**Low mobile robot for carrying boxes in warehouses**

**Who needs it**
- Warehouses that still push stacked boxes between racks and packing tables on hand trolleys.
- They want a self-driving, flat-decked robot that shares the aisles with people.

**What it must do**
- Carry 250 kg on its base. Whatever structure holds the boxes counts toward this.
- Hold standard 600 x 400 mm boxes. The load's centre may be 350 mm above the deck and 60 mm fore or aft of its middle.
- Drive at 1.8 m/s or more, and climb and hold on 5% ramps.
- Cross floor joints and door strips 10 mm high.
- Turn on the spot in a 1.1 m aisle.
- From 1.8 m/s on a level floor, stop within 2 m of braking, fully loaded, even if power fails.
- Work 5 hours on a charge. Recharge unattended at a dock that will be designed to suit the robot, or by cable.

**Limits**
- 900 x 650 mm in plan, deck no higher than 420 mm.
- 130 kg without load.
- 48 V, to suit our chargers.
- Dry indoor use, IP21.

**Safety and service**
- Detect people on every side, to ISO 3691-4.
- Emergency stop within reach at front and rear.
- Controllers and fuses changed without lifting the robot or removing its deck.

**Business**
- 1,500 a year.
- Cost to build: 11,000 euro.
- Tooling: 350,000 euro for the whole robot, earned back in three years.

**Who makes it**
- We build welded industrial vehicles.
- No machine of ours takes a whole vehicle frame. Accurate work on a finished frame is done with hand-guided tools in jigs.

The designer's answer:

**What 360 kg asks of two wheels**

I allow 110 kg for the robot and put the full 250 kg on its deck. A 5% ramp then pulls with 360 x 9.81 x 0.05 = 177 N. Rolling resistance at 1.5% adds 53 N, and pulling away at 0.3 m/s² adds 108 N. That makes 338 N, or 17 N m at each of two 200 mm wheels.

To turn in a 1.1 m aisle, the drive wheels stand at mid-length and steer by their difference in speed. The corners sweep a radius of 476 mm, so the circle is 952 mm across. Four swivel casters carry the ends.

**Keeping six wheels on the floor**

On a rigid frame, a 10 mm strip under the casters lifts the drive wheels. Sprung drive wheels are the usual cure. A loaded stop at 1.2 m/s² needs 432 N, so at a grip of 0.6 the springs must press with 720 N. That is two thirds of the empty robot's weight, and leaves its four casters only 360 N to keep it level.

I choose a rigid steel arm on each side, joining the drive wheel to the front caster and pivoting between them. The chassis rests on both pivots and both rear casters, so grip grows with load.

The pivot is 170 mm ahead of the drive axle. With casters trailing, each pivot carries about 1,065 N at full load and passes 36% of it to the drive wheel. The bogie's own 17.5 kg, an estimate, brings the wheel to about 555 N. Two wheels grip with 667 N, or about 605 N with the load 60 mm aft.

Six 10 mm ballast plates behind each axle help the empty robot. They weigh 6.5 kg a side. The mass limit argues against many more.

The arm swings 4.5 degrees one way and 3 the other, on to urethane buffers. This lets the drive wheels follow a 17 mm rise or an 11 mm dip.

**A battery between the drives**

A 48 V, 34 Ah pack holds 1,630 Wh. Electronics take 4 A at 24 V, or about 107 W from the pack at 90% efficiency. Rolling at 1.8 m/s takes 53 x 1.8 / 0.7 = 136 W, which gives 6.7 hours.

Laid flat, the pack is 205 mm wide, but the swinging front casters leave only about 176 mm. It therefore stands on edge in a central bay and slides out at the rear.

The bay leaves 126 mm to each arm. Motor, brake and encoder alone are 143 mm long, so an in-line drive does not fit. The motor lies along the arm and drives through a bought 15:1 right-angle gearbox. It gives 1.6 x 15 x 0.9 = 21.6 N m against the 17 needed, and 2.09 m/s at 3,000 rpm.

A 6205 bearing sits 19.5 mm from the wheel's centre plane, so the 25 mm axle seat bends under 11 N m from the standing load. If the wheel skids sideways, that grows to about 44 N m: 29 MPa at the seat, and under 60 MPa in the 20 mm shaft beside it. The gearbox locates the axle endwise; the bearing's outer ring floats 1.2 mm each way.

**A frame no machine has to hold**

A cast or fully machined frame fails on tooling money and on our machines. The chassis is laser-cut S355, mostly 3 mm, with 8 and 10 mm plates at the pivots and the rear casters. Tabs and slots locate the plates for welding.

Each pair of 8 mm pivot hangers is reamed in line through a jig after welding. The arm turns with two plain bushes on a 20 mm C45 pin. At twice the standing load the pin bends to about 20 MPa. The top plate's nut holes are also drilled by jig after welding.

The top plate is 5 mm aluminium and weighs 5.8 kg; in steel it would weigh 17 kg.

**Seeing through the waist**

Two 275-degree safety scanners at opposite corners cover the whole circle, where one at the front is blind behind. They need an unbroken view, so a slot from 176 to 220 mm high runs round the body and everything above it stands on a narrower core.

Two depth cameras in the nose watch for objects off the scan plane. Eight short-range sensors watch the floor near the corners.

**Stopping with and without power**

The controller brakes at 1.2 m/s², which takes 1.35 m from 1.8 m/s. With the load at the brief's limits, the rear casters lift only at about 2.2 m/s².

If power fails, the motors' spring brakes give 15 N m at each wheel, 300 N in all. With rolling resistance that is 0.98 m/s² and 1.65 m. They also hold the 177 N of the ramp.

**Skins that share moulds**

Spread over 4,500 robots, the tooling budget is 78 euro each. Thermoformed covers need cheaper tools, but every window must be trimmed and every boss glued on. I mould the covers in 3 mm PC-ABS and make the shapes repeat. One mould serves both side covers, one all four bumpers and one all eight lamp lenses. With front cover, rear cover and tyre, that is six moulds.

Most flat and folded pieces are laser-cut and need no dies of their own.

**The deck and its frame**

A welded frame, mostly of 2 mm steel, lifts the deck to 377 mm and holds a stop button in a notch at each end. Four M10 bolts fix it through 14 mm holes, which forgive 2 mm of welding error.

The deck is 5 mm aluminium with a rubber facing. Even if all 2,450 N stood over one 120 mm gap between supports, spread across the deck's width, it would bend to about 15 MPa.

On a bare deck, a 600 mm box can stand 77 mm off the middle without even hanging over, 17 mm more than the brief allows. Four fences of folded 3 mm steel, 24 mm high above the rubber, therefore leave a field of 610 x 410 mm and keep the boxes within 5 mm of the middle. A box laid crosswise lands on the side fences and not on the deck. If the rubber didn't grip, a stop at 1.2 m/s² would press 300 N on one fence and bend it to about 25 MPa.

**Cables that cross a moving joint**

Motor and signal cables are tied to a guard on each bogie and to a ledge on the chassis, and flex only in the loop between. Motor leads and signal cables pass the shelf through separate bushes. Each cover's wiring parts at one plug.

**Building it and opening it again**

The order is: weld, drill and coat the chassis; fit the bogies from below; then sensors, trays, harnesses and battery; then covers, top plate and deck frame.

For service, a side cover comes off with four screws and uncovers a 408 x 60 mm window. Controllers slide out through it. The battery leaves at the rear, after the rear cover and a two-screw clamp.

**Check against the brief**

- Payload: at 250 kg the deck, pins and axles stay under 60 MPa by the sums above, and with the load 60 mm forward each front caster bears about 79 of its rated 150 kg. The welded frame's stresses, fatigue included, must still be worked out before release. The deck frame and its fences take about 18 of the 250 kg, leaving some 232 kg for boxes.
- Boxes: met; the deck is 754 mm long between its notches and 574 mm wide, and its fences leave 610 x 410 mm.
- Load centre: met; the casters stay down to 2.2 m/s² against 1.2 used. The fences take 5 of the 60 mm, which leaves 55 mm for boxes that are filled unevenly.
- Speed: met; the drives reach 2.09 m/s and are capped at 1.8 m/s.
- 5% ramp: met, 17 of 21.6 N m; the brakes hold 300 N against 177.
- 10 mm strips: the suspension follows them. From standstill at full load, both front casters square against a strip need about 880 N and both rear ones about 680 N, while grip is 667 N. These cases are missed; the robot must arrive rolling, which is to be tested. After a stop against a strip, the computer backs the robot off and takes a run-up. Its length is still open: that test, at full load, has to find it before release. The rear casters meet a strip 308 mm behind the drive axle and the backing drive wheels meet it at 44 mm, so the rear run-up is at most 264 mm, less the strip's width; the test must show that this is enough.
- Aisle: met, 952 mm.
- Stopping: met against 2 m: 1.35 m, and 1.65 m without power. From 2.09 m/s without power it is 2.2 m, and down a ramp it is longer. The computer therefore holds speed to 1.8 m/s, and the safety controller stops the robot above 1.9 m/s, from where it takes 1.84 m without power. Before a 5% descent the computer slows to 1 m/s: even with no rolling resistance, (300 - 177) / 360 = 0.34 m/s² then stops the robot in 1.5 m.
- Running time: 6.7 hours estimated, to be tested.
- Charging: contacts under the nose and a rear socket are provided; the dock is still to be designed to suit them, then tested.
- Size: met, 812 x 590 of 900 x 650 mm, with the deck at 377 of 420 mm; the fences reach 401 mm.
- Mass: met by estimate, 110 of 130 kg.
- 48 V: the pack and drives are 48 V. That our chargers' end voltage suits its NMC cells isn't shown; it has to be compared with the pack maker's limit.
- IP21 and ISO 3691-4: to be tested and assessed.
- Emergency stops: met, one at each end.
- Service: met through the side windows for fuses and the controllers on the trays; missed for the two lighting boards, which need the deck and top plate off. They also read the floor sensors, so before release they must move within reach of a window; room for them has to be found.
- Cost and tooling: not costed. A priced parts list must be set against 11,000 euro, and quotes for moulds, dies and jigs against 350,000. Shared moulds, flat-cut steel and bought drives serve them.

Three weak spots remain. The spring brakes use about all of the empty robot's grip, so it may skid; unless power-off stops without load show that it keeps its lane, the arms need more ballast. A heavy load on the deck's front edge tips the chassis on to its buffers; the fences keep the boxes away from there, but not a weight that lies at the front inside them. The deck needs a mark for the permitted load centre, which the model lacks. The stop buttons stand 2 mm proud of the bumpers, so a flat wall can press them; their notches must become more than 2 mm deeper. Two further changes required before release stay open: the run-up still lacks its length, and the model still has the lighting boards out of reach of the windows.

design.py (build123d, millimetres) builds the pieces and their assembly, and ends with product, the parts list, where each made piece names the folder of its shop programs. Its other words: bodies: what moves as one, the first standing still; joins: how the copies of a body hold; joints: a tree, each at 0 in the pose drawn; holds_by: the pair that keeps a setting, or hand, or load; stops: copies that meet at the end of a range; couples: gears, screws, belts and cables; rolls: how it runs on the floor; order: each copy with the way it comes from, and how far; show: about six seconds of the product at work; along: threaded on before the wire is fixed; carries: the load of its use; yearly: how many are made in a year; spec: the ratings, loads, sizes and flows of such a product; drives: what moves each axis; tools: tool points with their payload; unit: two parts of one bought reducer or screw; harnesses: wires and cables with their ends, holds and runs, cut to length. Part 1 of 4:

FILE: design.py
"""Low warehouse transport robot, 250 kg class, with a fixed deck module. X is forward, Y left, Z up."""

from functools import cache
from math import acos, cos, degrees, radians, sin, sqrt, tan

from build123d import *


# ---------------------------------------------------------------- outline and covers
HALF_L, HALF_W, CORNER_R = 397, 288, 55
CLEARANCE, BASE_H = 28, 300
POD = 173  # bands, pods and bumpers end this far from each corner
POD_X, POD_Y = HALF_L - POD, HALF_W - POD
BAND_Z, SLOT_Z0, SLOT_Z1 = 128, 176, 220
SEAM_X, GAP = 345, 0.5
WALL, LIP, BAND_LIP = 3, 14, 5
DRAFT, FLOOR_RISE = tan(radians(1.5)), 3  # the slot's floor rises inward by so many degrees
SHUT_ANGLE = 3  # lean of the faces on which a mould's cavity shuts on its core
INSIDE_R, ROOT_R, SLOT_R = WALL / 2, WALL / 4, 1.2  # the mouldings' inside corners, the roots of their ribs, and the back of the slot
SKIRT_FOOT, SKIRT_KNEE = (180, 266, 29), (199, 274, SLOT_Z0)  # two points of the side panel's slanted edge
FIELD_X, FIELD_Z, FIELD_DEPTH = (-32, 180), (76, 170), 0.6  # name field of the side panel
SKIRT_RIBS, RIB_T, RIB_H = (-120, 0, 120), 1.6, 8
GRIP_X, GRIP_Z, GRIP_DEPTH = 321, 258, 6  # finger recess under each bumper
GRIP_END_DEPTH, GRIP_RAMP = 2, 0.2  # it grows shallow toward the corner, so that the cover stays over 3 off the scanner
BROW_X = (393, 375)  # the sloping end panel, at the slot and at the top
KEEL_SLOPE = 0.54  # the wings narrow by this for each mm down
NOSE_TIP, NOSE_BROW, NOSE_CHIN_X, NOSE_TOP_X = (395, 66, 61), (379, 86, 160), 376, 368
NOSE_BACK_X, TAIL_X = 352, 378
SCOOP_X, SCOOP_Z, SCOOP_TOP_X = 372, 87, 355
CAMERA_AT, CAMERA_YAW, CAMERA_PITCH, CAMERA_LEAN = (373.5, 62, 121), 37, 14, 0.2
CAMERA_WINDOW, CAMERA_BEVEL, CAMERA_SIZE, CAMERA_BACK = (88, 17), 1.5, (90, 25, 25), 31
CAMERA_TURN = 13  # each camera is turned forward from its cheek, so that the two fields of 58 degrees overlap ahead
NICK_U, NICK = 76, (22, 3)  # in the lower edge of each upper pod
CAMERA_SCREWS, CAMERA_PLUG = (-27, 18), 35  # along the camera
SCANNER_WINDOW_Y, SCANNER_WINDOW_Z = (257, 282), (227, 269)
WINDOW_LAND_X, WINDOW_LAND = 368, 2  # a land blunts the window's edge where it runs out of the round corner
VENT, VENT_Z = (70, 5), range(80, 151, 14)  # rear vents
LAMP_U, LAMP_Z, LAMP_SIZE, LAMP_R = 133, 239, (42, 20), 7  # U counts from the corner
LAMP_BOARD, LAMP_SCREWS = (66, 22), 56
PROX_U, PROX_Z, PROX_BOARD, PROX_SCREWS = 140, 162, (42, 16), 33
PROX_TILT, PROX_KNEE, PROX_LEG = 45, 11, 16  # the sensors look out and down under the bands' edges, clear of the casters
BOSS_D, BOSS_H, BOSS_HOLE, PCB_T = 6, 9, 2.3, 1.6
COVER_SCREW_Z, SIDE_SCREW_X, END_SCREW_Y = 203, (-215, -76, 76, 215), (-120, 120)
PEG_L, PEG_SLOT = 10, (17.5, 4)  # the shelves' tabs stand out through the walls; a cover hangs on two until it is screwed on
STRIP, STRIP_SLOT = (10, 3), (14, 7)  # LED strip section and the slot that it is threaded through
SIDE_LIGHT, END_LIGHT = (390, 40), (200, 16)  # diffusers: length, width
BUMPER_OUT, BUMPER_Z, BUMPER_R, BUMPER_FLANGE = 7, 279, 5, 24
BACKSTOP_GAP, BACKSTOP_T, BACKSTOP_Z, BACKSTOP_U = 1, 2, 273, 70  # a lip of each bumper stops the covers' free edges short of the scanner
BUMPER_SCREWS = [(POD_X + 25, HALF_W - 14), (HALF_L - 26, HALF_W - 26), (HALF_L - 14, POD_Y + 25)]

# ---------------------------------------------------------------- top plate and module
PLATE_T = 5
EDGE_BREAK = 0.4  # chamfer on the top plate and the deck
PLATE_Z = BASE_H - PLATE_T
MODULE_L, MODULE_W, MODULE_T = HALF_L - 1, HALF_W - 1, 2
NOTCH, NOTCH_Y = 15, 100
DECK_Z, DECK_T, FACING_T, FACING_INSET = 371, 5, 1, 4
RAIL_X, RAIL = 325, (15, 8)
DECK_PLAY = 2  # a side, in the welded frame; the facing covers it
UPSTAND_Y = 231  # the end walls hide the deck's edge this far out
DECK_SCREWS = [(362, 0), (381, 155), (381, -155), (365, 266.5), (365, -266.5)]  # the rear has no middle one
FENCE, FENCE_AT, FENCE_SCREW = (25, 200, 25), (305, 205), (15, 75)  # foot, width and height; 600 x 400 boxes have 5 of play a side
LEDGE_X, RIB_X, RIB_W, RIB_HOLES_Y = 350, (-200, 0, 200), 80, (-150, -50, 50, 150)
MODULE_BOLT_X, FLANGE_SCREW_Y = RIB_X[-1], 245
MODULE_HOLE, MODULE_WASHER = 14, (10.5, 28, 4)  # the M10 bolts float 2 each way under hardened DIN 6340 washers
FLANGE_SCREWS_X, END_FLANGE_SCREW = (-150, 0, 150), (353, 70)
CLINCH_HOLE = 8.7  # drilled in the welded chassis, by a jig with the top plate's pattern
FRONT_HOLE, FRONT_HOLE_AT = 4, (190, 337)  # left of the notch
HATCH_AT, HATCH, LID, LID_SCREWS, LID_T = (100, -150), (96, 90), (112, 124), (92, 108), 2
STOP_Z, STOP_HOLE, STOP_TRAVEL, STOP_BLOCK = 338, 22.3, 4, 42  # IEC 60947-5-1 panel hole
PANEL_KEY = (3.2, 24.1)  # its keyway: width, and height over hole and keyway
ANTENNA_Y, ANTENNA_Z, ANTENNA_L, ANTENNA_HOLE, ANTENNA_WASHER = 72, 314, 16, 6.5, (12, 1.5)  # SMA bulkhead

# ---------------------------------------------------------------- chassis
T, MEDIUM, HEAVY, ARM_T = 3, 5, 8, 10
CORE_X, CORE_Y, CORE_CUT = HALF_L - 64, HALF_W - 64, 77  # outer faces of the core, and the cut across its corners
CORE_Z0, CORE_Z1, SHELF_Z = 192, 286, 212
CORE_KINK_X = CORE_X - CORE_CUT - T * tan(radians(22.5))
CORE_KINK_Y = CORE_Y - CORE_CUT - T * tan(radians(22.5))
BAY_Y, HOOD_X, HOOD_Y, HOOD_Z = 41, 262, 47, 243
SIDE_FLANGE, END_FLANGE = (246, 40), (95, 35)  # half length, reach
WHEEL_ARCH, WHEEL_NOTCH = 66, 36  # half lengths, in the side wall and in the shelf
SERVICE_X, SERVICE_Z = 204, (220, 280)  # units and fuses are changed through this window, behind each side cover
TAB, TAB_PLAY, PAD_TAB = (16, 2.5), 0.3, 5  # tabs and slots locate the plates for welding: length and height, play a side, height in a caster pad
SHELF_TAB, FLOOR_TAB_X, GUSSET_TAB_Y, HANGER_TAB_X, STRUT_TAB_X = (197, 70), 190, 125, 146, -255
SMALL_BUSH, LARGE_BUSH = 20, 30
MOTOR_HOLE, SIGNAL_HOLE, END_HOLE, CHARGE_HOLE_Z = (135, 75), (175, 75), (303, 103), 160  # cable holes in the shelf and the front wall
COVER_SOCKET, COVER_SOCKET_U, COVER_SOCKET_Z = (28, 10), 27, 262  # Micro-Fit panel socket: its hole, how far from the wall's end, height
PANEL_Z, PANEL_SCREWS, PANEL = 264, 88, (76, 30)  # speaker at the front, buttons at the rear
SWITCH_Y, SWITCH_Z, SWITCH_KNOB = 80, 255, (34, 42, 56, 70)  # the knob's diameter; its back, face and grip from the wall
INLET_Y, INLET_D, INLET_L = 68, 24, (-12, 47)  # socket for the cable charger; its back and its mouth, from the wall
GUSSET_X, GUSSET_Z = (98, -228, -283), (145, 170)
HANGER_X, HANGER_BOSS, STRUT_X = (90, 175), 21, (-295.7, -222)
BRIDGE_X, BRIDGE_H = (122, 159), (86, 27)  # the deep web and the short bridge between two hangers
STAY_X, STAY_Y, STAY_Z, NOSE_STAY_Z = 179, (199, 264.5), (76, 92), (64, 81)  # stays stand 1 behind the covers' skirts
WELD_NUT = {4: (9, 3.5, 6, 0.6), 5: (10, 4, 7, 0.7), 6: (11, 5, 8, 0.75), 10: (17, 8, 12.5, 1.1)}  # DIN 929: flats, height, hole, pilot
M4_NUT, M5_NUT, M6_NUT, M10_NUT = (nut[2] for nut in WELD_NUT.values())

# ---------------------------------------------------------------- running gear
WHEEL_D, WHEEL_W, TRACK, TYRE_T = 200, 38, 403, 7
AXLE_Z = WHEEL_D / 2
CASTER_X, CASTER_Y, CASTER_D, CASTER_W, TRAIL, CASTER_H = 304, 190, 125, 36, 38, 150
CASTER_PLATE, CASTER_HOLES = (85, 100), (60, 80)
CASTER_TURNS = (122, 50, 238, 295)  # the way each wheel trails: front left, front right, rear left, rear right
PIVOT_X, PIVOT_Z, PIVOT_D = 170, 60, 20  # as far forward as the caster's swing allows, and low, so that braking hardly levers the drive wheel up
BOGIE_SWING = (4.5, -3)  # drive wheel 13 up, front caster up
ARM_Y, ARM_TAIL_X, ARM_Z, ARM_BOSS = 170, -185, (50, 150), 25
HANGER_Y = (156, CORE_Y - T - HEAVY)
BUSH_D, BUSH_L, BUSH_FLANGE, END_PLAY = 23, 15, 1.5, 0.4
TUBE_D, TUBE_Y = 36, HANGER_Y[0] + HEAVY + END_PLAY + BUSH_FLANGE
TUBE_L = HANGER_Y[1] - END_PLAY - BUSH_FLANGE - TUBE_Y
PIN_L, PIN_FIT, PIN_SLOT, PIN_FLAT = 74, 0.04, 3.2, 7
PIN_SLOT_Z = HANGER_Y[1] + HEAVY - HANGER_Y[0]
KEEPER_SCREWS = [(24, -8), (24, 8)]
BUFFER_D, BUFFER_H, BUFFER_GIVE, BUFFER_PAD = 25, 15, 1.5, 30  # a bogie ends its swing with the buffer pressed in
BUFFER_X, BUFFER_Y = (-100, 260), ARM_Y + ARM_T / 2
BALLAST, BALLAST_BOLTS_X = 6, (-160, -110)  # traction weights, for grip when the robot is empty
RATIO, SPIGOT_D, SPIGOT_L, GEARBOX_PCD, GEARBOX_W, GEARBOX_L = 15, 60, 4.5, 84, 80, 80
MOTOR_W, MOTOR_DROP, MOTOR_X = 60, 48, (52, 147, 177, 195)  # flange, brake, encoder, end
# The drive's cables are tied to a guard on the bogie and to a ledge on the chassis, and flex only in the loop between the two
GUARD_AT, GUARD_RISE, GUARD_NECK, GUARD_TIES = (104, 0, 54), 14, 36, (66, 154)
GUARD_PEGS, GUARD_HOLE = 22, 7.5  # two square pegs locate the guard in round holes of the arm for welding
CABLE_LEDGE_AT, CABLE_Y, TIE_SLOT, TIE_LAND = (215, 0, 170), (62, 82), 5, 11  # CABLE_Y: motor leads, signal cables
BEARING = (25, 52, 15)  # 6205
# Along the axle, from the arm's inner face
SEAT_Z = SPIGOT_L + BEARING[2]
BEARING_FLOAT = 1.2  # the gearbox locates the axle; the outer ring floats this far each way, which takes up the rolled arm's thickness
LIP_Z = SEAT_Z + BEARING_FLOAT
HOUSING_D, HOUSING_FLANGE_Z, HOUSING_NOSE_D, HOUSING_LIP_D, HOUSING_Z = 100, 16, 66, 46, 23
SHAFT_D, SHAFT_END, HOLLOW_END, COLLAR_D = 20, -60, -82, 31
HUB_D, HUB_Z, PILOT_D, PILOT_Z, WHEEL_PCD = 68, (26, 36), 30, 46, 50
KEY, KEY_Z, KEY_DEPTH = (6, 40), -28, 3.5  # DIN 6885 A
WEB_T, RIM_T, RING_T = 7, 6, 3
RIM_D, RIM_Z = WHEEL_D - 2 * TYRE_T, TRACK / 2 - WHEEL_W / 2 - ARM_Y

# ---------------------------------------------------------------- supply, sensors and controllers
BATTERY, BATTERY_X = (550, 76, 205), -HOOD_X
GUIDE, GUIDE_L, GUIDE_MITRE = (15, 1.5), 612, 60  # the mitred ends lead the pack in
FLOOR_Z = CLEARANCE + MEDIUM
BATTERY_Z = FLOOR_Z + GUIDE[1]
BATTERY_STOP, BATTERY_STOP_SCREW = (34, 72, 90), (23, 20)  # high enough to meet the handle of a reversed pack
BATTERY_HANDLE = (16, 28)  # width, reach
WASHER = (5.3, 10, 1)  # ISO 7089 M5
CLAMP_Y, CLAMP_Z, CLAMP_SCREWS = 64, (128, 162), [(54, 139), (-54, 139)]
BLOCK, BLOCK_Z, BLOCK_SCREWS, CONTACT_Y, CONTACT_W, CONTACT_T = (84, 30, 20), 47.5, 22, 31, 20, 2
CONTACT_SCREWS, TERMINAL_Z, LUG_T = 14, 71, 1
CONTACT_L, SHIELD, SHIELD_T = 60, (120, 100), 1
CONTACT_Z = CLEARANCE - SHIELD_T - CONTACT_T
BRACKET_T, BRACKET_Z, BRACKET_SCREWS_Z, BRACKET_SCREWS = 2, (84, 143), 112, (30, 30)
SCANNER_X, SCANNER_Y, SCANNER_Z, SCANNER_R, SCANNER_HEAD_R = 339, 230, 263, 51, 40
SCANNER_REACH = (SCANNER_X + SCANNER_Y - CORE_X - CORE_Y + CORE_CUT) / sqrt(2)
SCANNER_SCREWS, SCANNER_MOUNT, SCANNER_MOUNT_Z, SCANNER_LEAD_Z = (44, 44), 50, 278, 240
TRAY_X, TRAY_Y, TRAY_T, TRAY_SCREWS = 213, (99, 218), 6, (412, 105)
TRAY_MID, TRAY_Z = sum(TRAY_Y) / 2, SHELF_Z + T + TRAY_T
PORT_Y, FOOT_T, FOOT_W = 115, 2.5, 11  # the units' faces toward the cable lane, and their feet
# A unit slides in through the window until its slotted feet are under two shoulder screws; an angled key tightens the two screws just inside the window
SHOULDER, SHOULDER_HEAD, FOOT_SLOT = (5, FOOT_T + 0.1), (9, 3), 5.4
DRIVE_STEP, DRIVE_SOCKET_Y, SADDLE_Y, SADDLE_H = (-46, 14, 14), 35, 6, 8  # the motor controller's plugs stand on a step at the window, a tie saddle behind each
RESISTOR_AT, RESISTOR, RESISTOR_SCREWS = (232, 178), (30, 56, 22), 66
EARTH_AT, STUD, STAR_WASHER = {1: (204, 185), -1: (-18, -140)}, (5, 20), (5.3, 10, 0.6)  # the washer bites through the tray's anodising
STRAP_AT, STRAP = (58, 160), (20, 3)  # on a rear gusset
# Units on the trays: middle x, side, length, depth, height
UNITS = {"computer": (-105, -1, 130, 100, 52), "safety": (48, -1, 86, 90, 45), "router": (152, -1, 70, 76, 30), "drive": (125, 1, 116, 96, 40)}
CONTACTOR_X, CONTACTOR_Y, CONTACTOR_H, CONTACTOR_STUDS, CONTACTOR_SCREWS = (-22, 24), 165, 40, 18, 52
POWER_AT, POWER_BOARD, POWER_SCREWS = (-124, 160), (150, 100), (140, 90)
FUSE_PEG, DRIVE_PADS = (-38, 19.8), [(60, 13), (60, 27)]  # of the blade fuse holder; the drive supply is soldered into these
LIGHT_X, LIGHT_BOARD, LIGHT_SCREWS = 218, (76, 84), (66, 56)
STANDOFF_H, STANDOFF_D, TIE_H = 12, 4.2, 4.5

X, Y, Z = Vector(1, 0, 0), Vector(0, 1, 0), Vector(0, 0, 1)
SIDES = (1, -1)
ON_FLOOR = (Align.CENTER, Align.CENTER, Align.MIN)
CUT = Mode.SUBTRACT


# ================================================================ features that many pieces share
def at(origin, z=Z, x=None):
    """The place whose Z, and X if given, point these ways."""
    return Plane(origin, x_dir=x, z_dir=z).location


def span(x0, x1, y0, y1, r=0):
    """A rectangle between two x and two y."""
    with BuildSketch() as sketch:
        with Locations(((x0 + x1) / 2, (y0 + y1) / 2)):
            RectangleRounded(abs(x1 - x0), abs(y1 - y0), r) if r else Rectangle(abs(x1 - x0), abs(y1 - y0))
    return sketch.sketch


def outline(points, r=0):
    """A polygon, its corners rounded by r."""
    clockwise = sum((b[0] - a[0]) * (b[1] + a[1]) for a, b in zip(points, [*points[1:], points[0]])) > 0
    with BuildSketch() as sketch:
        Polygon(*(points[::-1] if clockwise else points), align=None)
        if r:
            fillet(sketch.vertices(), r)
    return sketch.sketch


def circles(d, points):
    with BuildSketch() as sketch:
        with Locations(*points):
            Circle(d / 2)
    return sketch.sketch


def panel_hole(x, y):
    """The keyed 22 mm hole of IEC 60947-5-1."""
    return circles(STOP_HOLE, [(x, y)]) + span(x - PANEL_KEY[0] / 2, x + PANEL_KEY[0] / 2, y, y + PANEL_KEY[1] - STOP_HOLE / 2)


def slots(size, points):
    """Slots for tabs of this section."""
    with BuildSketch() as sketch:
        with Locations(*points):
            Rectangle(*(v + 2 * TAB_PLAY for v in size))
    return sketch.sketch


def tab(x, y, high=TAB[1]):
    """A tab on a level edge."""
    return span(x - TAB[0] / 2, x + TAB[0] / 2, y, y + high)


def grid(pitch, centre=(0, 0)):
    """The four corners of a hole pattern."""
    return [(centre[0] + i * pitch[0] / 2, centre[1] + j * pitch[1] / 2) for i in SIDES for j in SIDES]


def bolt_circle(d, count, start=0):
    return [(d / 2 * cos(radians(start + k * 360 / count)), d / 2 * sin(radians(start + k * 360 / count))) for k in range(count)]


def turned(profile):
    """A body of revolution about Z from (diameter, z) points."""
    with BuildPart() as body:
        with BuildSketch(Plane.XZ):
            add(outline([(d / 2, z) for d, z in profile]))
        revolve(axis=Axis.Z)
    return body.part


def rod(d, z0, z1, points=((0, 0),), plane=Plane.XY):
    """Cylinders that stand on a plane, from z0 to z1."""
    return prism(circles(d, points), z0, z1, plane)


def prism(sketch, z0, z1, plane=Plane.XY, taper=0):
    with BuildPart() as body:
        with BuildSketch(plane.offset(z0)):
            add(sketch)
        extrude(amount=z1 - z0, taper=taper)
    return body.part


def hexagon(flats):
    with BuildSketch() as sketch:
        RegularPolygon(flats / 2, 6, major_radius=False)
    return sketch.sketch


def faceted(inset, *facets):
    """A convex body behind its facets (a point and the outward normal of each), all moved in by inset."""
    with BuildPart() as body:
        Box(1000, 1000, 1000)
        for point, normal in facets:
            split(bisect_by=Plane(point, z_dir=normal).offset(-inset), keep=Keep.BOTTOM)
    return body.part


def both(facet, axis):
    """A facet and its mirror image along axis 0 (x) or 1 (y)."""
    return facet, tuple(tuple(-v if k == axis else v for k, v in enumerate(vector)) for vector in facet)


def creases(body, least=50, hollow=False):
    """The outside corners of a body, or its hollow ones, at which the faces turn by more than so many degrees."""
    normals = {}
    for face in body.faces():
        for edge in face.edges():
            normals.setdefault(edge, []).append(face.normal_at(edge @ 0.5))
    return ShapeList(edge for edge, (a, *b) in normals.items() if b and a.get_angle(*b) > least and body.is_inside(edge @ 0.5 + (a - b[0]) * 0.02) == hollow)


def k_factor(t, r):
    return 0.38 if r <= t else 0.43 if r <= 3 * t else 0.5


def allowance(angle, t, r):
    return radians(abs(angle)) * (r + k_factor(t, r) * t)


def deduction(angle, t, r=None):
    """How much shorter the blank is than its two legs, measured to the sharp corner of its underside."""
    r = r or t
    return 2 * (r + t * (angle > 0)) * tan(radians(abs(angle)) / 2) - allowance(angle, t, r)


def folded(blank, t, bends=()):
    """Sheet metal from its blank. A bend is (from, to, angle, inside radius); its flange lies to the left, outer bends first."""
    with BuildPart() as sheet:
        extrude(blank, amount=t, dir=Z)
        for start, end, angle, r in bends:
            along, length, zone = (Vector(end) - Vector(start)).normalized(), (Vector(end) - Vector(start)).length, allowance(angle, t, r)
            out = Z.cross(along)
            root = Plane(Vector(start) - out * zone / 2, x_dir=along, z_dir=Z)
            axis = Axis(root.origin + Z * (t + r if angle > 0 else -r), along if angle > 0 else -along)
            flange = Compound(sheet.part.intersect(prism(span(-1, length + 1, zone, 900), -400, 400, root)).solids())
            add(prism(span(-1, length + 1, 0, 900), -400, 400, root), mode=CUT)
            section = [f for f in sheet.faces() if abs((f.center() - root.origin).dot(out)) < 1e-4 and f.normal_at().dot(out) > 0.999]
            revolve(section, axis, abs(angle))
            add(flange.translate(-out * zone).rotate(axis, abs(angle)))
    return sheet.part


def plan(inset=0):
    """The base's outline."""
    return span(inset - HALF_L, HALF_L - inset, inset - HALF_W, HALF_W - inset, CORNER_R - inset)


def notched_plan(inset=0):
    """The module's outline, with the notch at each end."""
    x, y = MODULE_L - inset, NOTCH_Y + inset * tan(radians(22.5))
    with BuildSketch() as sketch:
        RectangleRounded(2 * x, 2 * (MODULE_W - inset), CORNER_R - inset)
        for s in SIDES:
            add(outline([(s * (x - NOTCH), -y), (s * (x + 1), -y - NOTCH - 1), (s * (x + 1), y + NOTCH + 1), (s * (x - NOTCH), y)]), mode=CUT)
    return sketch.sketch


# ================================================================ covers
# Seen from outside, with the sketch's y upward
SIDE_FACE = Plane((0, 0, 0), x_dir=-X, z_dir=Y)
END_FACE = Plane((0, 0, 0), x_dir=Y, z_dir=X)
SKIRT_EDGE = Vector(SKIRT_KNEE) - Vector(SKIRT_FOOT)
SKIRT = Plane(SKIRT_FOOT, x_dir=-X, z_dir=SKIRT_EDGE.cross(X))
RISE, SHUT = tan(radians(FLOOR_RISE)), tan(radians(SHUT_ANGLE))


def camera_plane(side):
    """The cheek of the nose through which a camera looks; X runs up the window."""
    look = Vector(cos(radians(CAMERA_YAW)), -side * sin(radians(CAMERA_YAW)), tan(radians(CAMERA_PITCH)))
    up = Vector(-(look.Y * side * CAMERA_LEAN + look.Z) / look.X, side * CAMERA_LEAN, 1)
    return Plane((CAMERA_AT[0], side * CAMERA_AT[1], CAMERA_AT[2]), x_dir=up, z_dir=look)


def camera_back(side):
    """The back of a camera; Z is the way it looks."""
    return Plane(camera_plane(side).location * Rot(side * CAMERA_TURN, 0, 0)).offset(-CAMERA_BACK)


def nick(face, u, skin, inset):
    """The shallow nick in the lower edge of an upper pod."""
    flanks = both(((NICK[0] / 2, 0, 0), (1, 2, -0.6)), 0)
    return face.location * Pos(u, SLOT_Z1, skin) * faceted(-inset, *flanks, ((0, NICK[1], 0), (0, 1, -0.3)), ((0, -1, 0), -Y), ((0, 0, 1), Z))


def boss_points(half):
    """Screws of the lamp and proximity boards, on a face that is 2 x half wide."""
    return [(s * (half - u) + e * pitch / 2, z) for u, z, pitch in ((LAMP_U, LAMP_Z, LAMP_SCREWS), (PROX_U, PROX_Z, PROX_SCREWS)) for s in SIDES for e in SIDES]


def fitted_out(shell, face, half, skin, core, screws, peg, light):
    """What every cover has: lamp windows, board bosses, and holes in the back of the slot."""
    with BuildPart() as cover:
        add(shell)
        for s in SIDES:
            u, (w, h) = s * (half - LAMP_U), LAMP_SIZE
            add(prism(span(u - w / 2 - 0.3, u + w / 2 + 0.3, LAMP_Z - h / 2 - 0.3, LAMP_Z + h / 2 + 0.3, LAMP_R + 0.3), skin - WALL - 1, skin + 1, face, 1.5), mode=CUT)
        with Locations(*[face.offset(skin - WALL).location * Pos(p) for p in boss_points(half)]):
            add(turned([(0, 1), (BOSS_D + 0.3, 1), (BOSS_D, -BOSS_H), (BOSS_HOLE + 0.1, -BOSS_H), (BOSS_HOLE - 0.1, -0.2), (0, -0.2)]))
        add(rod(6.5, core - 1, core + WALL + 1, [(u, COVER_SCREW_Z) for u in screws], face), mode=CUT)
        with BuildSketch(face.offset(core)):
            with Locations((light[0] / 2 + 12, SLOT_Z0 + 9)):
                RectangleRounded(*STRIP_SLOT, 2)
            with Locations(*[(s * peg, SHELF_Z + T / 2) for s in SIDES]):
                RectangleRounded(*PEG_SLOT, 0.8)
        extrude(amount=WALL, taper=2, mode=CUT)
    return cover.part


def room(form):
    """The room inside a cover, its corners rounded: form lies WALL + INSIDE_R under the skin."""
    return [offset(half, INSIDE_R, kind=Kind.ARC, mode=Mode.PRIVATE) for half in form.solids()]


def slot_corners(form, face, core):
    """The edges at which the slot's back meets its floor and its ceiling."""
    return creases(form, hollow=True).filter_by(lambda e: abs(face.to_local_coords(e @ 0.5).Z - core - WALL) < 0.01)


def valleys(form):
    """The long hollow creases of a cover's skin."""
    return creases(form, 40, hollow=True).filter_by(lambda e: e.length > 60)


@cache
def side_form(inset=0):
    """The left cover as a solid, or with inset what lies so far under its skin."""
    floor, ceiling = ((0, HALF_W, SLOT_Z0), (0, RISE, 1)), ((0, HALF_W, SLOT_Z1), (0, SHUT, -1))
    panel, sole = [(SKIRT_FOOT, SKIRT.z_dir), *both((SKIRT_FOOT, SKIRT_EDGE.cross(X - Y)), 0)], (SKIRT_FOOT, (0, SHUT, -1))
    with BuildPart() as form:
        pod = [((0, HALF_W, 0), Y), ((POD_X, HALF_W, 0), Y - X)]
        add(faceted(inset, *pod, ceiling))
        ramp = ((GRIP_X, HALF_W - GRIP_END_DEPTH, 0), (GRIP_RAMP, -1, 0))
        add(faceted(-inset, ((0, HALF_W - GRIP_DEPTH, 0), -Y), ramp, ((GRIP_X, HALF_W, 0), (1, -0.1, 0)), ((0, HALF_W, GRIP_Z), (0, -0.1, -1))), mode=CUT)
        add(nick(SIDE_FACE, NICK_U - HALF_L, HALF_W, inset), mode=CUT)
        add(faceted(inset, *pod, floor, ((0, HALF_W, BAND_Z), (0, SHUT, -1))))
        add(faceted(inset, *pod, floor, sole, ((POD_X, HALF_W, BAND_Z), (1, SHUT * sqrt(1 + KEEL_SLOPE**2), -KEEL_SLOPE))))
        split(bisect_by=Plane.YZ)
        mirror(about=Plane.YZ)
        add(faceted(inset, *panel, ceiling))
        add(faceted(inset, *panel, floor, sole))
        # The ends, the top and the back are open
        add(faceted(-inset, ((0, CORE_Y, 0), -Y), ((0, HALF_W, PLATE_Z - 1.2), (0, SHUT, 1)), *both(((SEAM_X, HALF_W, 0), (1, SHUT, 0)), 0)), mode=Mode.INTERSECT)
        if not inset:
            fillet(valleys(form.part), INSIDE_R)
            add(prism(span(CORE_CUT - CORE_X, CORE_X - CORE_CUT, SLOT_Z0 + 2, SLOT_Z1), CORE_Y, CORE_Y + WALL, SIDE_FACE))
            fillet(slot_corners(form.part, SIDE_FACE, CORE_Y), SLOT_R)
            field = span(*(SKIRT_FOOT[0] + x for x in FIELD_X), *(z - SKIRT_FOOT[2] for z in FIELD_Z), 3)
            add(prism(field, 0.5, -FIELD_DEPTH, SKIRT, 20), mode=CUT)
    return form.part


def make_side_cover():
    with BuildPart() as shell:
        add(side_form())
        add(room(side_form(WALL + INSIDE_R)), mode=CUT)
        add(faceted(0, *both(((SEAM_X - 1, HALF_W, 0), (1, -0.01, 0)), 0)), mode=Mode.INTERSECT)
        # Short lips below leave the casters room to swing, and the proximity sensors their view
        add(faceted(0, ((0, SKIRT_FOOT[1] - LIP, 0), Y), ((0, 0, SLOT_Z0 - 8), Z)), mode=CUT)
        for s in SIDES:
            add(faceted(0, ((0, HALF_W - BAND_LIP, 0), Y), ((s * (POD_X + 6), HALF_W - LIP, 0), (-s, 1, 0)), ((0, 0, BAND_Z + 10), Z)), mode=CUT)
            add(faceted(0, ((s * (POD_X - 1), HALF_W - LIP, 0), (-s, -DRAFT, 0)), ((0, HALF_W, BUMPER_Z - GAP), (0, -DRAFT, -1))), mode=CUT)
        for x in SKIRT_RIBS:
            add(faceted(0, (SKIRT.offset(-WALL + 1).origin, SKIRT.z_dir), (SKIRT.offset(-WALL - RIB_H).origin, -SKIRT.z_dir), ((0, 0, SLOT_Z0 - 0.5), Z), ((0, 0, SKIRT_FOOT[2] + 1), -Z),
                        *[((x + s * RIB_T / 2, SKIRT_FOOT[1], 0), (s, 0.012, 0)) for s in SIDES]))
        fillet(creases(shell.part, 80, hollow=True).filter_by(lambda e: all(min(abs(v.X - x) for x in SKIRT_RIBS) < RIB_T for v in e.vertices()) and abs((e % 0.5).X) < 0.5), ROOT_R)
        # The scanner's head hangs through the ceiling of the slot
        with BuildSketch(Plane.XY.offset(SLOT_Z1 - 5)):
            add(circles(2 * SCANNER_HEAD_R + 8, [(SCANNER_X, SCANNER_Y)]))
            add(outline([(SCANNER_X, SCANNER_Y + 12), (SCANNER_X - SCANNER_HEAD_R - 2, SCANNER_Y + 12), (SCANNER_X - SCANNER_HEAD_R - 9, CORE_Y - 1), (SCANNER_X, CORE_Y - 1)]))
        extrude(amount=10, mode=CUT)
    return fitted_out(shell.part, SIDE_FACE, HALF_L, HALF_W, CORE_Y, SIDE_SCREW_X, SHELF_TAB[0], SIDE_LIGHT)


def camera_window(side, *sections):
    """A loft along X through the window's outline; each section is shifted and grown by so much."""
    with BuildPart() as window:
        for shift, grow in sections:
            with BuildSketch(Plane(Pos(shift, 0, 0) * camera_plane(side).location)):
                SlotOverall(CAMERA_WINDOW[0] + grow, CAMERA_WINDOW[1] + grow)
        loft()
    return window.part


def scanner_window(x, taper, land=0):
    """The window from x to the plane of its land, where it is narrowest."""
    (y0, y1), (z0, z1), grow = SCANNER_WINDOW_Y, SCANNER_WINDOW_Z, abs(x - WINDOW_LAND_X) * tan(radians(taper))
    return prism(span(y0 - grow, y1 - land + grow, z0 - grow, z1 + grow, 4 + grow), x, WINDOW_LAND_X, END_FACE, taper)


@cache
def end_form(nose, inset=0):
    """An end cover as a solid, or with inset what lies so far under its skin."""
    floor, ceiling = ((HALF_L, 0, SLOT_Z0), (RISE, 0, 1)), ((HALF_L, 0, SLOT_Z1), (DRAFT, 0, -1))
    sole = ((NOSE_CHIN_X, 0, CLEARANCE + 1), (DRAFT, 0, -1))
    flanks = both(((HALF_L, POD_Y, 0), Y - X), 1)
    keel = both(((HALF_L, POD_Y + 3, BAND_Z), (2 * DRAFT, 1, -KEEL_SLOPE)), 1)
    with BuildPart() as upper:
        add(faceted(inset, ceiling))
        add(faceted(-inset, *flanks, ((BROW_X[0], 0, SLOT_Z1), (SLOT_Z1 - PLATE_Z, 0, BROW_X[1] - BROW_X[0]))), mode=CUT)
        add([nick(END_FACE, s * (HALF_W - NICK_U), HALF_L, inset) for s in SIDES], mode=CUT)
    with BuildPart() as form:
        add(faceted(inset, floor, ((HALF_L, 0, BAND_Z), (DRAFT, 0, -1))))
        add(faceted(inset, floor, sole, *keel))
        add(faceted(-inset, *flanks, ((NOSE_BACK_X if nose else TAIL_X, 0, 0), -X)), mode=CUT)
        if nose:
            edge = Vector(NOSE_BROW) - Vector(NOSE_TIP)
            chin = (NOSE_TIP, (NOSE_TIP[2] - CLEARANCE, 0, NOSE_CHIN_X - NOSE_TIP[0]))
            brow = (NOSE_BROW, (SLOT_Z0 - NOSE_BROW[2], 0, NOSE_BROW[0] - NOSE_TOP_X))
            add(faceted(inset, floor, sole, chin, brow, *keel, (NOSE_TIP, Y.cross(edge)), *both((NOSE_TIP, edge.cross(X - Y)), 1)))
            back = ((SCOOP_X, 0, SCOOP_Z), (SCOOP_Z - SLOT_Z0, 0, SCOOP_TOP_X - SCOOP_X))
            sill = ((SCOOP_X, 0, SCOOP_Z), (NOSE_TIP[2] + 2 - SCOOP_Z, 0, SCOOP_X - NOSE_TIP[0]))
            add(faceted(-inset, back, sill, *both((CAMERA_AT, -camera_plane(1).z_dir), 1)), mode=CUT)
        add(upper.part)
        add(prism(plan(inset), 0, BASE_H + 10), mode=Mode.INTERSECT)
        add(faceted(-inset, ((CORE_X, 0, 0), -X), ((HALF_L, 0, PLATE_Z), (SHUT, 0, 1))), mode=Mode.INTERSECT)
        if not inset:
            fillet(valleys(form.part), INSIDE_R)
            add(prism(span(CORE_CUT - CORE_Y, CORE_Y - CORE_CUT, SLOT_Z0 + 2, SLOT_Z1), CORE_X, CORE_X + WALL, END_FACE))
            fillet(slot_corners(form.part, END_FACE, CORE_X), SLOT_R)
            add(scanner_window(HALF_L, SHUT_ANGLE), mode=CUT)
        if nose and not inset:
            add([camera_window(s, (0.5, 2 * CAMERA_BEVEL + 1.5), (-CAMERA_BEVEL, 0.5)) for s in SIDES], mode=CUT)
    return form.part


@cache
def behind_end_cover():
    """All that lies behind an end cover's free edges; its mould parts along these faces."""
    with BuildPart() as back:
        add(faceted(0, ((NOSE_CHIN_X - 10, 0, 0), X), ((NOSE_CHIN_X - 10, 0, 58), (1, 0, 1))))
        for s in SIDES:
            behind_wing = faceted(0, ((HALF_L - LIP, s * (POD_Y + 6), 0), (1, -s, 0)))
            add(prism(plan(BAND_LIP), -BAND_Z, BAND_Z + 10) & behind_wing)  # room for a reversed caster on a sill
            add(faceted(0, ((SEAM_X + GAP, 0, 0), X), ((CORE_X, s * (CORE_Y - CORE_CUT + 1), 0), (1, -s, 0))))
        add(rod(2 * SCANNER_HEAD_R + 8, SLOT_Z1 - 5, SLOT_Z1 + 5, [(SCANNER_X, SCANNER_Y)]) & faceted(0, ((HALF_L, 0, SLOT_Z1), (SHUT, 0, -1))))
    return back.part


def end_cover(nose):
    with BuildPart() as shell:
        add(end_form(nose))
        add(room(end_form(nose, WALL + INSIDE_R)), mode=CUT)
        add(behind_end_cover(), mode=CUT)
        add(faceted(0, ((HALF_L, 0, PLATE_Z - GAP), (0.01, 0, -1))), mode=CUT)
        for s in SIDES:
            add(faceted(0, ((HALF_L - LIP, s * (POD_Y - 1), 0), (-DRAFT, -s, 0)), ((HALF_L, 0, BUMPER_Z - 2 * GAP), (-0.01, 0, -1))), mode=CUT)
        add(scanner_window(SEAM_X, 1, WINDOW_LAND), mode=CUT)
    return fitted_out(shell.part, END_FACE, HALF_W, HALF_L, CORE_X, END_SCREW_Y, SHELF_TAB[1], END_LIGHT)


def make_front_cover():
    with BuildPart() as cover:
        add(end_cover(True))
        add([camera_window(s, (0.5, 0), (-4.5, 0.4)) for s in SIDES], mode=CUT)
    return cover.part


def make_rear_cover():
    # The middle of the rear cover, with its vents and the windows of buttons, disconnect and charging socket
    with BuildPart() as cover:
        add(end_cover(False))
        add(prism(span(-PANEL[0] / 2 - 1.5, PANEL[0] / 2 + 1.5, PANEL_Z - PANEL[1] / 2 - 1.5, PANEL_Z + PANEL[1] / 2 + 1.5, 5), BROW_X[1] - 5, HALF_L, END_FACE, 1.5), mode=CUT)
        add(prism(circles(SWITCH_KNOB[0] + 4, [(-SWITCH_Y, SWITCH_Z)]), BROW_X[1] - 5, HALF_L, END_FACE, 1.5), mode=CUT)
        add(prism(circles(INLET_D + 4, [(INLET_Y, PANEL_Z)]), BROW_X[1] - 5, HALF_L, END_FACE, 1.5), mode=CUT)
        for z in VENT_Z:
            add(prism(span(-VENT[0] / 2, VENT[0] / 2, z, z + VENT[1], 2), TAIL_X - WALL - 1, TAIL_X + 1, END_FACE, 3), mode=CUT)
    return cover.part


@cache
def bumper_form(inset=0):
    """The front left bumper as a solid, or with inset the room under it."""
    with BuildPart() as form:
        add(prism(plan(inset - BUMPER_OUT), BUMPER_Z - inset, BASE_H - inset, taper=1.5))
        fillet(form.edges().group_by(Axis.Z)[-1], BUMPER_R - inset)
        add(prism(plan(-GAP - inset), BASE_H + 1, PLATE_Z - inset, taper=1.5), mode=CUT)
        if not inset:
            fillet(creases(form.part, hollow=True), ROOT_R)  # inside the top plate's chamfer
        add(faceted(inset, ((POD_X, HALF_W + 1.5, BUMPER_Z), (-1, 1, 2 * DRAFT)), ((HALF_L + 1.5, POD_Y, BUMPER_Z), (1, -1, 2 * DRAFT)),
                    ((POD_X, 0, BUMPER_Z), (-1, 0, SHUT)), ((0, POD_Y, BUMPER_Z), (0, -1, SHUT))), mode=Mode.INTERSECT)
    return form.part


def backstop():
    root, back = PLATE_Z - WALL, WALL + BACKSTOP_GAP
    with BuildPart() as lip:
        add(prism(plan(back), root, BACKSTOP_Z, taper=0.6))
        add(prism(plan(back + BACKSTOP_T), BACKSTOP_Z, root, taper=0.6), mode=CUT)
        add(faceted(0, ((HALF_L - BACKSTOP_U, 0, root), (-1, 0, -DRAFT)), ((0, HALF_W - BACKSTOP_U, root), (0, -1, -DRAFT))), mode=Mode.INTERSECT)
    return lip.part


def make_bumper():
    with BuildPart() as hollow:
        add(bumper_form(WALL) & prism(plan(-BUMPER_OUT), BUMPER_Z - 1, PLATE_Z - WALL))
        fillet(creases(hollow.part, 30).filter_by(lambda e: e.center().Z > BUMPER_Z), INSIDE_R)
    with BuildPart() as bumper:
        add(bumper_form())
        add(hollow.part, mode=CUT)
        add(prism(plan(BUMPER_FLANGE), BUMPER_Z - 1, BASE_H, taper=1.5), mode=CUT)
        add(backstop())
        fillet(creases(bumper.part, hollow=True), ROOT_R)
        add(rod(5, BUMPER_Z, BASE_H, BUMPER_SCREWS), mode=CUT)
    return bumper.part


def lens_step(grow):
    return span(-LAMP_SIZE[0] / 2 - grow, LAMP_SIZE[0] / 2 + grow, -LAMP_SIZE[1] / 2 - grow, LAMP_SIZE[1] / 2 + grow, LAMP_R + grow)


def lens_form():
    with BuildPart() as form:
        add(prism(lens_step(1.7), 0, BOSS_H, taper=1))
        add(prism(lens_step(0), BOSS_H, BOSS_H + WALL + 1, taper=1.5))
        fillet(form.edges().group_by(Axis.Z)[-1], 0.8)
    return form.part


def make_lens():
    # An opal cup; the lamp board holds its shoulder against the cover
    with BuildPart() as lens:
        add(lens_form())
        add(prism(lens_step(-0.3), 0, BOSS_H - 2, taper=1), mode=CUT)
        add(prism(lens_step(-2), BOSS_H - 2, BOSS_H + WALL - 1, taper=1.5), mode=CUT)
    return lens.part


def diffuser_section(width):
    """A channel over the LED strip, and a blade that spreads the light over the floor of the slot."""
    w, h = STRIP[0] + 0.6, STRIP[1] + 0.3
    return [(0, 0), (1.5, 0), (1.5, h), (w + 1.5, h), (w + 1.5, 0), (width, 0), (width, 1.5), (w + 3, 1.5), (w + 3, h + 1.5), (0, h + 1.5)]


def diffuser(length, width):
    with BuildPart() as profile:
        with BuildSketch(Plane.YZ):
            add(outline(diffuser_section(width)))
        extrude(amount=length / 2, both=True)
    return profile.part


def make_side_diffuser():
    return diffuser(*SIDE_LIGHT)


def make_end_diffuser():
    return diffuser(*END_LIGHT)


# ================================================================ top plate and module
PLATE_SCREWS = [(s * x, s * y) for s in SIDES for x, y in [*((x, FLANGE_SCREW_Y) for x in FLANGE_SCREWS_X), *((END_FLANGE_SCREW[0], e * END_FLANGE_SCREW[1]) for e in SIDES)]]
MODULE_BOLTS = grid((2 * MODULE_BOLT_X, 2 * FLANGE_SCREW_Y))
ALL_DECK_SCREWS = [*DECK_SCREWS, *((-x, y) for x, y in DECK_SCREWS[1:])]
FENCE_HOLES = grid((2 * (FENCE_AT[0] + FENCE_SCREW[0]), 2 * FENCE_SCREW[1])) + grid((2 * FENCE_SCREW[1], 2 * (FENCE_AT[1] + FENCE_SCREW[0])))
ALL_BUMPER_SCREWS = [(i * x, j * y) for i in SIDES for j in SIDES for x, y in BUMPER_SCREWS]
ALL_LID_SCREWS = [(s * x, s * y) for s in SIDES for x, y in grid(LID_SCREWS, HATCH_AT)]


def blank_top_plate():
    with BuildSketch() as blank:
        add(notched_plan(-0.7))
        with Locations(*[(s * HATCH_AT[0], s * HATCH_AT[1]) for s in SIDES]):
            RectangleRounded(*HATCH, 8, mode=CUT)
        add(circles(MODULE_HOLE, MODULE_BOLTS), mode=CUT)
        add(circles(6.6, PLATE_SCREWS), mode=CUT)
        add(circles(4, ALL_BUMPER_SCREWS + ALL_LID_SCREWS), mode=CUT)
    return blank.sketch, PLATE_T


def make_top_plate():
    with BuildPart() as plate:
        add(folded(*blank_top_plate()))
        chamfer(plate.edges().filter_by(Plane.XY).filter_by(lambda e: not e.is_closed), EDGE_BREAK)
        with Locations(*[(x, y, PLATE_T) for x, y in PLATE_SCREWS]):
            CounterSinkHole(3.3, 6.72, counter_sink_angle=90)
    return plate.part


def blank_lid():
    with BuildSketch() as blank:
        RectangleRounded(*LID, 8)
        with Locations((LID[0] / 2, 0)):
            SlotOverall(LID[0] + HATCH[0] - 10, 26, mode=CUT)  # the module's cables come up here
        add(circles(4.5, grid(LID_SCREWS)), mode=CUT)
    return blank.sketch, LID_T


def make_lid():
    return folded(*blank_lid())


def blank_module_end(front):
    t, r, high = MODULE_T, CORNER_R - MODULE_T, DECK_Z - BASE_H
    kink = NOTCH_Y + t * tan(radians(22.5))
    first = kink - deduction(45, t) / 2
    second = first + NOTCH * sqrt(2) - deduction(45, t) / 2 - deduction(-45, t) / 2
    shift = second - deduction(-45, t) / 2 - kink - NOTCH  # from y on the end face to the blank
    corner = MODULE_W - t + shift - deduction(-90, t, r) / 2
    end = corner + MODULE_L - t - RAIL_X - deduction(-90, t, r) / 2
    with BuildSketch() as blank:
        add(span(-end, end, 0, high))
        add(span(-UPSTAND_Y - shift, UPSTAND_Y + shift, 0, high + DECK_T))
        add(panel_hole(0, STOP_Z - BASE_H), mode=CUT)
        if front:
            add(circles(FRONT_HOLE, [(FRONT_HOLE_AT[0] + shift, FRONT_HOLE_AT[1] - BASE_H)]), mode=CUT)
            add(circles(ANTENNA_HOLE, [(ANTENNA_Y, ANTENNA_Z - BASE_H)]), mode=CUT)
    lines = ((corner, high, -90, r), (second, high + DECK_T, -45, t), (first, high + DECK_T, 45, t))
    return blank.sketch, t, [(*[(s * u, h), (s * u, 0)][::s], angle, radius) for u, h, angle, radius in lines for s in SIDES]


def make_module_front():
    return folded(*blank_module_end(True))


def make_module_rear():
    return folded(*blank_module_end(False))


def blank_module_side():
    return span(-RAIL_X, RAIL_X, 0, DECK_Z - RAIL[1] - BASE_H), MODULE_T


def make_module_side():
    return folded(*blank_module_side())


def blank_module_rib():
    t, half, high = MODULE_T, MODULE_W - MODULE_T, DECK_Z - BASE_H
    line, edge = RIB_W / 2 - deduction(90, t) / 2, RIB_W / 2 + high - deduction(90, t)
    with BuildSketch() as blank:
        Rectangle(2 * edge, 2 * half)
        with Locations(*grid((2 * edge, 2 * half))):
            RectangleRounded(2 * RAIL[1] + 2, 2 * RAIL[0] + 10, 2, mode=CUT)  # room for the deck's rails
        add(circles(LARGE_BUSH, [(s * (edge - DECK_Z + STOP_Z), y) for s in SIDES for y in RIB_HOLES_Y]), mode=CUT)
        add(circles(MODULE_HOLE, [(0, s * FLANGE_SCREW_Y) for s in SIDES]), mode=CUT)  # in the middle rib they clear the heads of two plate screws
    return blank.sketch, t, [((s * line, s * half), (s * line, -s * half), 90, t) for s in SIDES]


def make_module_rib():
    return folded(*blank_module_rib())


def blank_module_ledge():
    with BuildSketch() as blank:
        add(notched_plan(MODULE_T))
        add(span(LEDGE_X, HALF_L, -HALF_W, HALF_W), mode=Mode.INTERSECT)
        fillet([v for v in blank.vertices() if abs(v.Y) < NOTCH_Y + 2 * NOTCH], 3)
        add(circles(4, DECK_SCREWS), mode=CUT)
    return blank.sketch, MEDIUM


def make_module_ledge():
    return folded(*blank_module_ledge())


def deck_outline():
    with BuildSketch() as sketch:
        add(notched_plan())
        ramp = [(MODULE_L - MODULE_T - DECK_PLAY, UPSTAND_Y), (HALF_L, UPSTAND_Y + 13)]  # the edge steps back behind the end walls
        half = ramp + [(x, -y) for x, y in reversed(ramp)]
        add(outline(half + [(-x, -y) for x, y in half]), mode=CUT)
        add(notched_plan(MODULE_T + DECK_PLAY))
    return sketch.sketch

def make_deck():
    with BuildPart() as deck:
        extrude(deck_outline(), amount=DECK_T, dir=Z)
        chamfer(deck.edges().group_by(Axis.Z)[-1], EDGE_BREAK)
        with Locations(*[(x, y, DECK_T) for x, y in ALL_DECK_SCREWS]):
            CounterSinkHole(2.25, 4.48, counter_sink_angle=90)
        add(rod(5, 0, DECK_T, FENCE_HOLES), mode=CUT)
    return deck.part


def make_deck_rail():
    with BuildPart() as rail:
        Box(2 * (RAIL_X - DECK_PLAY), *RAIL)
    return rail.part


def blank_facing():
    with BuildSketch() as blank:
        add(notched_plan())
        add(span(-HALF_L, HALF_L, -UPSTAND_Y, UPSTAND_Y), mode=Mode.INTERSECT)
        add(notched_plan(FACING_INSET))
        add(circles(10, ALL_DECK_SCREWS), mode=CUT)
        reach, half = FENCE[0] + 1, FENCE[1] / 2 + 1  # the fences stand on the bare deck
        for s in SIDES:
            add(span(s * (FENCE_AT[0] - 1), s * (FENCE_AT[0] + reach), -half, half), mode=CUT)
            add(span(-half, half, s * (FENCE_AT[1] - 1), s * (FENCE_AT[1] + reach)), mode=CUT)
    return blank.sketch, FACING_T


def make_facing():
    return folded(*blank_facing())


def blank_fence():
    """Keeps the boxes in the middle of the deck."""
    return blank_angle(*FENCE, T, [(FENCE_SCREW[0], s * FENCE_SCREW[1]) for s in SIDES])


def make_fence():
    return folded(*blank_fence())


# ================================================================ chassis
BATTERY_STOP_SCREWS = [(BATTERY_X + BATTERY[0] + BATTERY_STOP_SCREW[0], s * BATTERY_STOP_SCREW[1]) for s in SIDES]
RESISTOR_MOUNTS = [(RESISTOR_AT[0], RESISTOR_AT[1] + s * RESISTOR_SCREWS / 2) for s in SIDES]
SHELF_SCREWS = {side: grid(TRAY_SCREWS, (0, side * TRAY_MID)) + RESISTOR_MOUNTS * (side > 0) for side in SIDES}


def blank_bay_side(side):
    """A shelf for the electrics, folded down into one wall of the battery bay. Y runs outward."""
    x, y, corner, tail = CORE_X - T, CORE_Y - T, BAY_Y + T, TAIL_X - WALL - 1
    line, foot = corner + deduction(-90, T) / 2, corner - SHELF_Z + CLEARANCE + deduction(-90, T)
    half = [(x, foot), (x, CORE_KINK_Y - 0.6), (CORE_KINK_X - 0.6, y)]
    with BuildSketch() as blank:
        add(outline(half + [(-u, v) for u, v in reversed(half)]))
        add(outline([(-side * u, foot + v) for u, v in ((x, 10), (tail, 35), (tail, 60), (x, 85))]))  # backs the rear cover
        for s in SIDES:
            add(span(s * SHELF_TAB[0] - TAB[0] / 2, s * SHELF_TAB[0] + TAB[0] / 2, y - PEG_L, y + PEG_L, 3))
            add(span(s * (x - PEG_L), s * (x + PEG_L), SHELF_TAB[1] - TAB[0] / 2, SHELF_TAB[1] + TAB[0] / 2, 3))
        add(span(-WHEEL_NOTCH, WHEEL_NOTCH, (TRACK - WHEEL_W) / 2 - 3, y + 10, 4), mode=CUT)  # the tray closes it
        add(slots((MEDIUM, TAB[0]), [(side * u, GUSSET_TAB_Y) for u in GUSSET_X]), mode=CUT)
        add(slots((TAB[0], HEAVY), [(side * HANGER_TAB_X, v + HEAVY / 2) for v in HANGER_Y]), mode=CUT)
        add(slots((ARM_T, TAB[0]), [(side * (u + ARM_T / 2), (sum(HANGER_Y) + HEAVY) / 2) for u in BRIDGE_X]), mode=CUT)
        add(slots((TAB[0], ARM_T), [(side * STRUT_TAB_X, ARM_Y + ARM_T / 2)]), mode=CUT)
        add(slots((HEAVY, TAB[0]), [(s * STAY_X, y - TAB[0] / 2) for s in SIDES]), mode=CUT)
        add(slots((TAB[0], MEDIUM), [(s * FLOOR_TAB_X, foot + MEDIUM / 2 - TAB_PLAY) for s in SIDES]), mode=CUT)
        add(slots((TAB[0], MEDIUM), [(side * CABLE_LEDGE_AT[0], foot + CABLE_LEDGE_AT[2] - CLEARANCE)]), mode=CUT)
        add(circles(LARGE_BUSH, [(side * u, v) for u, v in (MOTOR_HOLE, SIGNAL_HOLE, END_HOLE)]), mode=CUT)
        add(circles(M4_NUT, [(side * u, side * v) for u, v in SHELF_SCREWS[side]]), mode=CUT)
        add(circles(STUD[0], [Vector(EARTH_AT[side]) * side]), mode=CUT)
        add(circles(M6_NUT, [(side * u, BUFFER_Y) for u in BUFFER_X]), mode=CUT)
    return blank.sketch, T, [((tail, line), (-tail, line), -90, T)]


def make_left_bay_side():
    return folded(*blank_bay_side(1))


def make_right_bay_side():
    return folded(*blank_bay_side(-1))


def blank_bay_floor():
    with BuildSketch() as blank:
        Rectangle(2 * (CORE_X - T), 2 * BAY_Y)
        add([tab(i * FLOOR_TAB_X, j * BAY_Y, j * TAB[1]) for i in SIDES for j in SIDES])
        add(circles(5, BATTERY_STOP_SCREWS), mode=CUT)
    return blank.sketch, MEDIUM


def make_bay_floor():
    return folded(*blank_bay_floor())


def blank_bay_hood():
    line, edge = HOOD_Y - deduction(-90, T) / 2, HOOD_Y + HOOD_Z - SHELF_Z - T - deduction(-90, T)
    with BuildSketch() as blank:
        Rectangle(2 * HOOD_X, 2 * edge)
        add(circles(STANDOFF_D, [p for s in SIDES for p in grid(LIGHT_SCREWS, (s * LIGHT_X, 0))]), mode=CUT)
    return blank.sketch, T, [((-s * HOOD_X, s * line), (s * HOOD_X, s * line), -90, T) for s in SIDES]


def make_bay_hood():
    return folded(*blank_bay_hood())


def top_flange(half, reach):
    """The flange under the top plate: its part of the blank, its bend, and the blank's y at the wall's inner face."""
    line, inner = PLATE_Z - deduction(90, T) / 2, PLATE_Z - deduction(90, T)
    return span(-half, half, CORE_Z1 - 10, inner + reach, 3), ((-half, line), (half, line), 90, T), inner


def wall_holes(half, shelf_tab):
    """What every wall has: a hole for its cover's socket, and slots for the shelves."""
    with BuildSketch() as holes:
        with Locations((half - COVER_SOCKET_U, COVER_SOCKET_Z)):
            Rectangle(*COVER_SOCKET)
        add(slots((TAB[0], T), [(s * shelf_tab, SHELF_Z + T / 2) for s in SIDES]))
    return holes.sketch


def blank_side_wall():
    flange, bend, inner = top_flange(*SIDE_FLANGE)
    wing = (CORE_X - T - CORE_KINK_X) * sqrt(2)
    line, end = CORE_KINK_X - deduction(-45, T) / 2, CORE_KINK_X + wing - deduction(-45, T)
    row, middle = inner + FLANGE_SCREW_Y - CORE_Y + T, wing / 2 - end
    with BuildSketch() as blank:
        add(span(-end, end, CORE_Z0, CORE_Z1))
        add(flange)
        add(span(-WHEEL_ARCH, WHEEL_ARCH, CORE_Z0 - 20, SHELF_Z - 1, 12), mode=CUT)
        add(span(-SERVICE_X, SERVICE_X, *SERVICE_Z, 8), mode=CUT)
        add(wall_holes(CORE_X - CORE_CUT, SHELF_TAB[0]), mode=CUT)
        add(circles(LARGE_BUSH, [(middle, SCANNER_LEAD_Z)]), mode=CUT)
        add(circles(M5_NUT, SIDE_SCREWS + [(middle + u, z) for u, z in SCANNER_MOUNTS]), mode=CUT)
        add(circles(CLINCH_HOLE, [(x, row) for x in FLANGE_SCREWS_X]), mode=CUT)
        add(circles(M10_NUT, [(s * MODULE_BOLT_X, row) for s in SIDES]), mode=CUT)
    return blank.sketch, T, [bend, *((*[(s * line, CORE_Z1), (s * line, CORE_Z0)][::s], -45, T) for s in SIDES)]


def make_side_wall():
    return folded(*blank_side_wall())


def blank_end_wall(front):
    flange, bend, inner = top_flange(*END_FLANGE)
    with BuildSketch() as blank:
        add(span(-CORE_KINK_Y, CORE_KINK_Y, CORE_Z0, CORE_Z1))
        add(flange)
        add(wall_holes(CORE_Y - CORE_CUT, SHELF_TAB[1]), mode=CUT)
        add(circles(SMALL_BUSH, [(0, PANEL_Z)]), mode=CUT)
        add(circles(M5_NUT, END_SCREWS), mode=CUT)
        add(circles(M4_NUT, PANEL_MOUNTS), mode=CUT)
        add(circles(CLINCH_HOLE, [(s * END_FLANGE_SCREW[1], inner + END_FLANGE_SCREW[0] - CORE_X + T) for s in SIDES]), mode=CUT)
        if front:
            add(span(-BAY_Y - T, BAY_Y + T, CLEARANCE, CORE_Z0))
            add(circles(LARGE_BUSH, [(0, CHARGE_HOLE_Z)]), mode=CUT)
            add(circles(M5_NUT, CAMERA_MOUNTS + BLOCK_MOUNTS), mode=CUT)
            add(slots((MEDIUM, NOSE_STAY_Z[1] - NOSE_STAY_Z[0] - 8), [(0, sum(NOSE_STAY_Z) / 2)]), mode=CUT)
        else:
            add(span(-CLAMP_Y, CLAMP_Y, CLAMP_Z[0], CORE_Z0))
            add(span(-BAY_Y, BAY_Y, CLAMP_Z[0] - 10, HOOD_Z + 1, 2), mode=CUT)
            add(circles(M5_NUT, CLAMP_SCREWS), mode=CUT)
            add([panel_hole(-SWITCH_Y, SWITCH_Z), panel_hole(INLET_Y, PANEL_Z)], mode=CUT)
    return blank.sketch, T, [bend]


def make_front_wall():
    return folded(*blank_end_wall(True))


def make_rear_wall():
    return folded(*blank_end_wall(False))


def blank_gusset(reach):
    y = BAY_Y + T
    return outline([(y, GUSSET_Z[0]), (y + 15, GUSSET_Z[0]), (reach, GUSSET_Z[1]), (reach, SHELF_Z - 6), (reach - 6, SHELF_Z), (y + 6, SHELF_Z), (y, SHELF_Z - 6)]) + tab(GUSSET_TAB_Y, SHELF_Z), MEDIUM


def make_front_gusset():
    return folded(*blank_gusset(HANGER_Y[0]))


def blank_rear_gusset():
    plate, t = blank_gusset(ARM_Y)
    return plate - circles(5.5, [STRAP_AT]), t  # the drag strap's seat is masked from the coat


def make_rear_gusset():
    return folded(*blank_rear_gusset())


def blank_hanger():
    """About the pivot. Its rear edge clears the drive wheel, and its front edge lies against the skirt stay."""
    top, (x0, x1) = SHELF_Z - PIVOT_Z, (x - PIVOT_X for x in HANGER_X)
    with BuildSketch() as blank:
        add(outline([(x0, top), (x0, top - 30), (x0 + 22, top - 52), (-36, -HANGER_BOSS), (HANGER_BOSS, -HANGER_BOSS), (HANGER_BOSS, HANGER_BOSS), (x1, 56), (x1, top)]))
        fillet(blank.vertices().group_by(Axis.Y)[0], 10)
        add(tab(HANGER_TAB_X - PIVOT_X, top))
        Circle(PIVOT_D / 2, mode=CUT)
        add(circles(5, [(-x, z) for x, z in KEEPER_SCREWS]), mode=CUT)
    return blank.sketch, HEAVY


def make_hanger():
    with BuildPart() as hanger:
        add(folded(*blank_hanger()))
        chamfer(hanger.edges().filter_by(GeomType.CIRCLE).filter_by(lambda e: e.is_closed and e.radius > 9).sort_by(Axis.Z)[-1], 0.3)
    return hanger.part
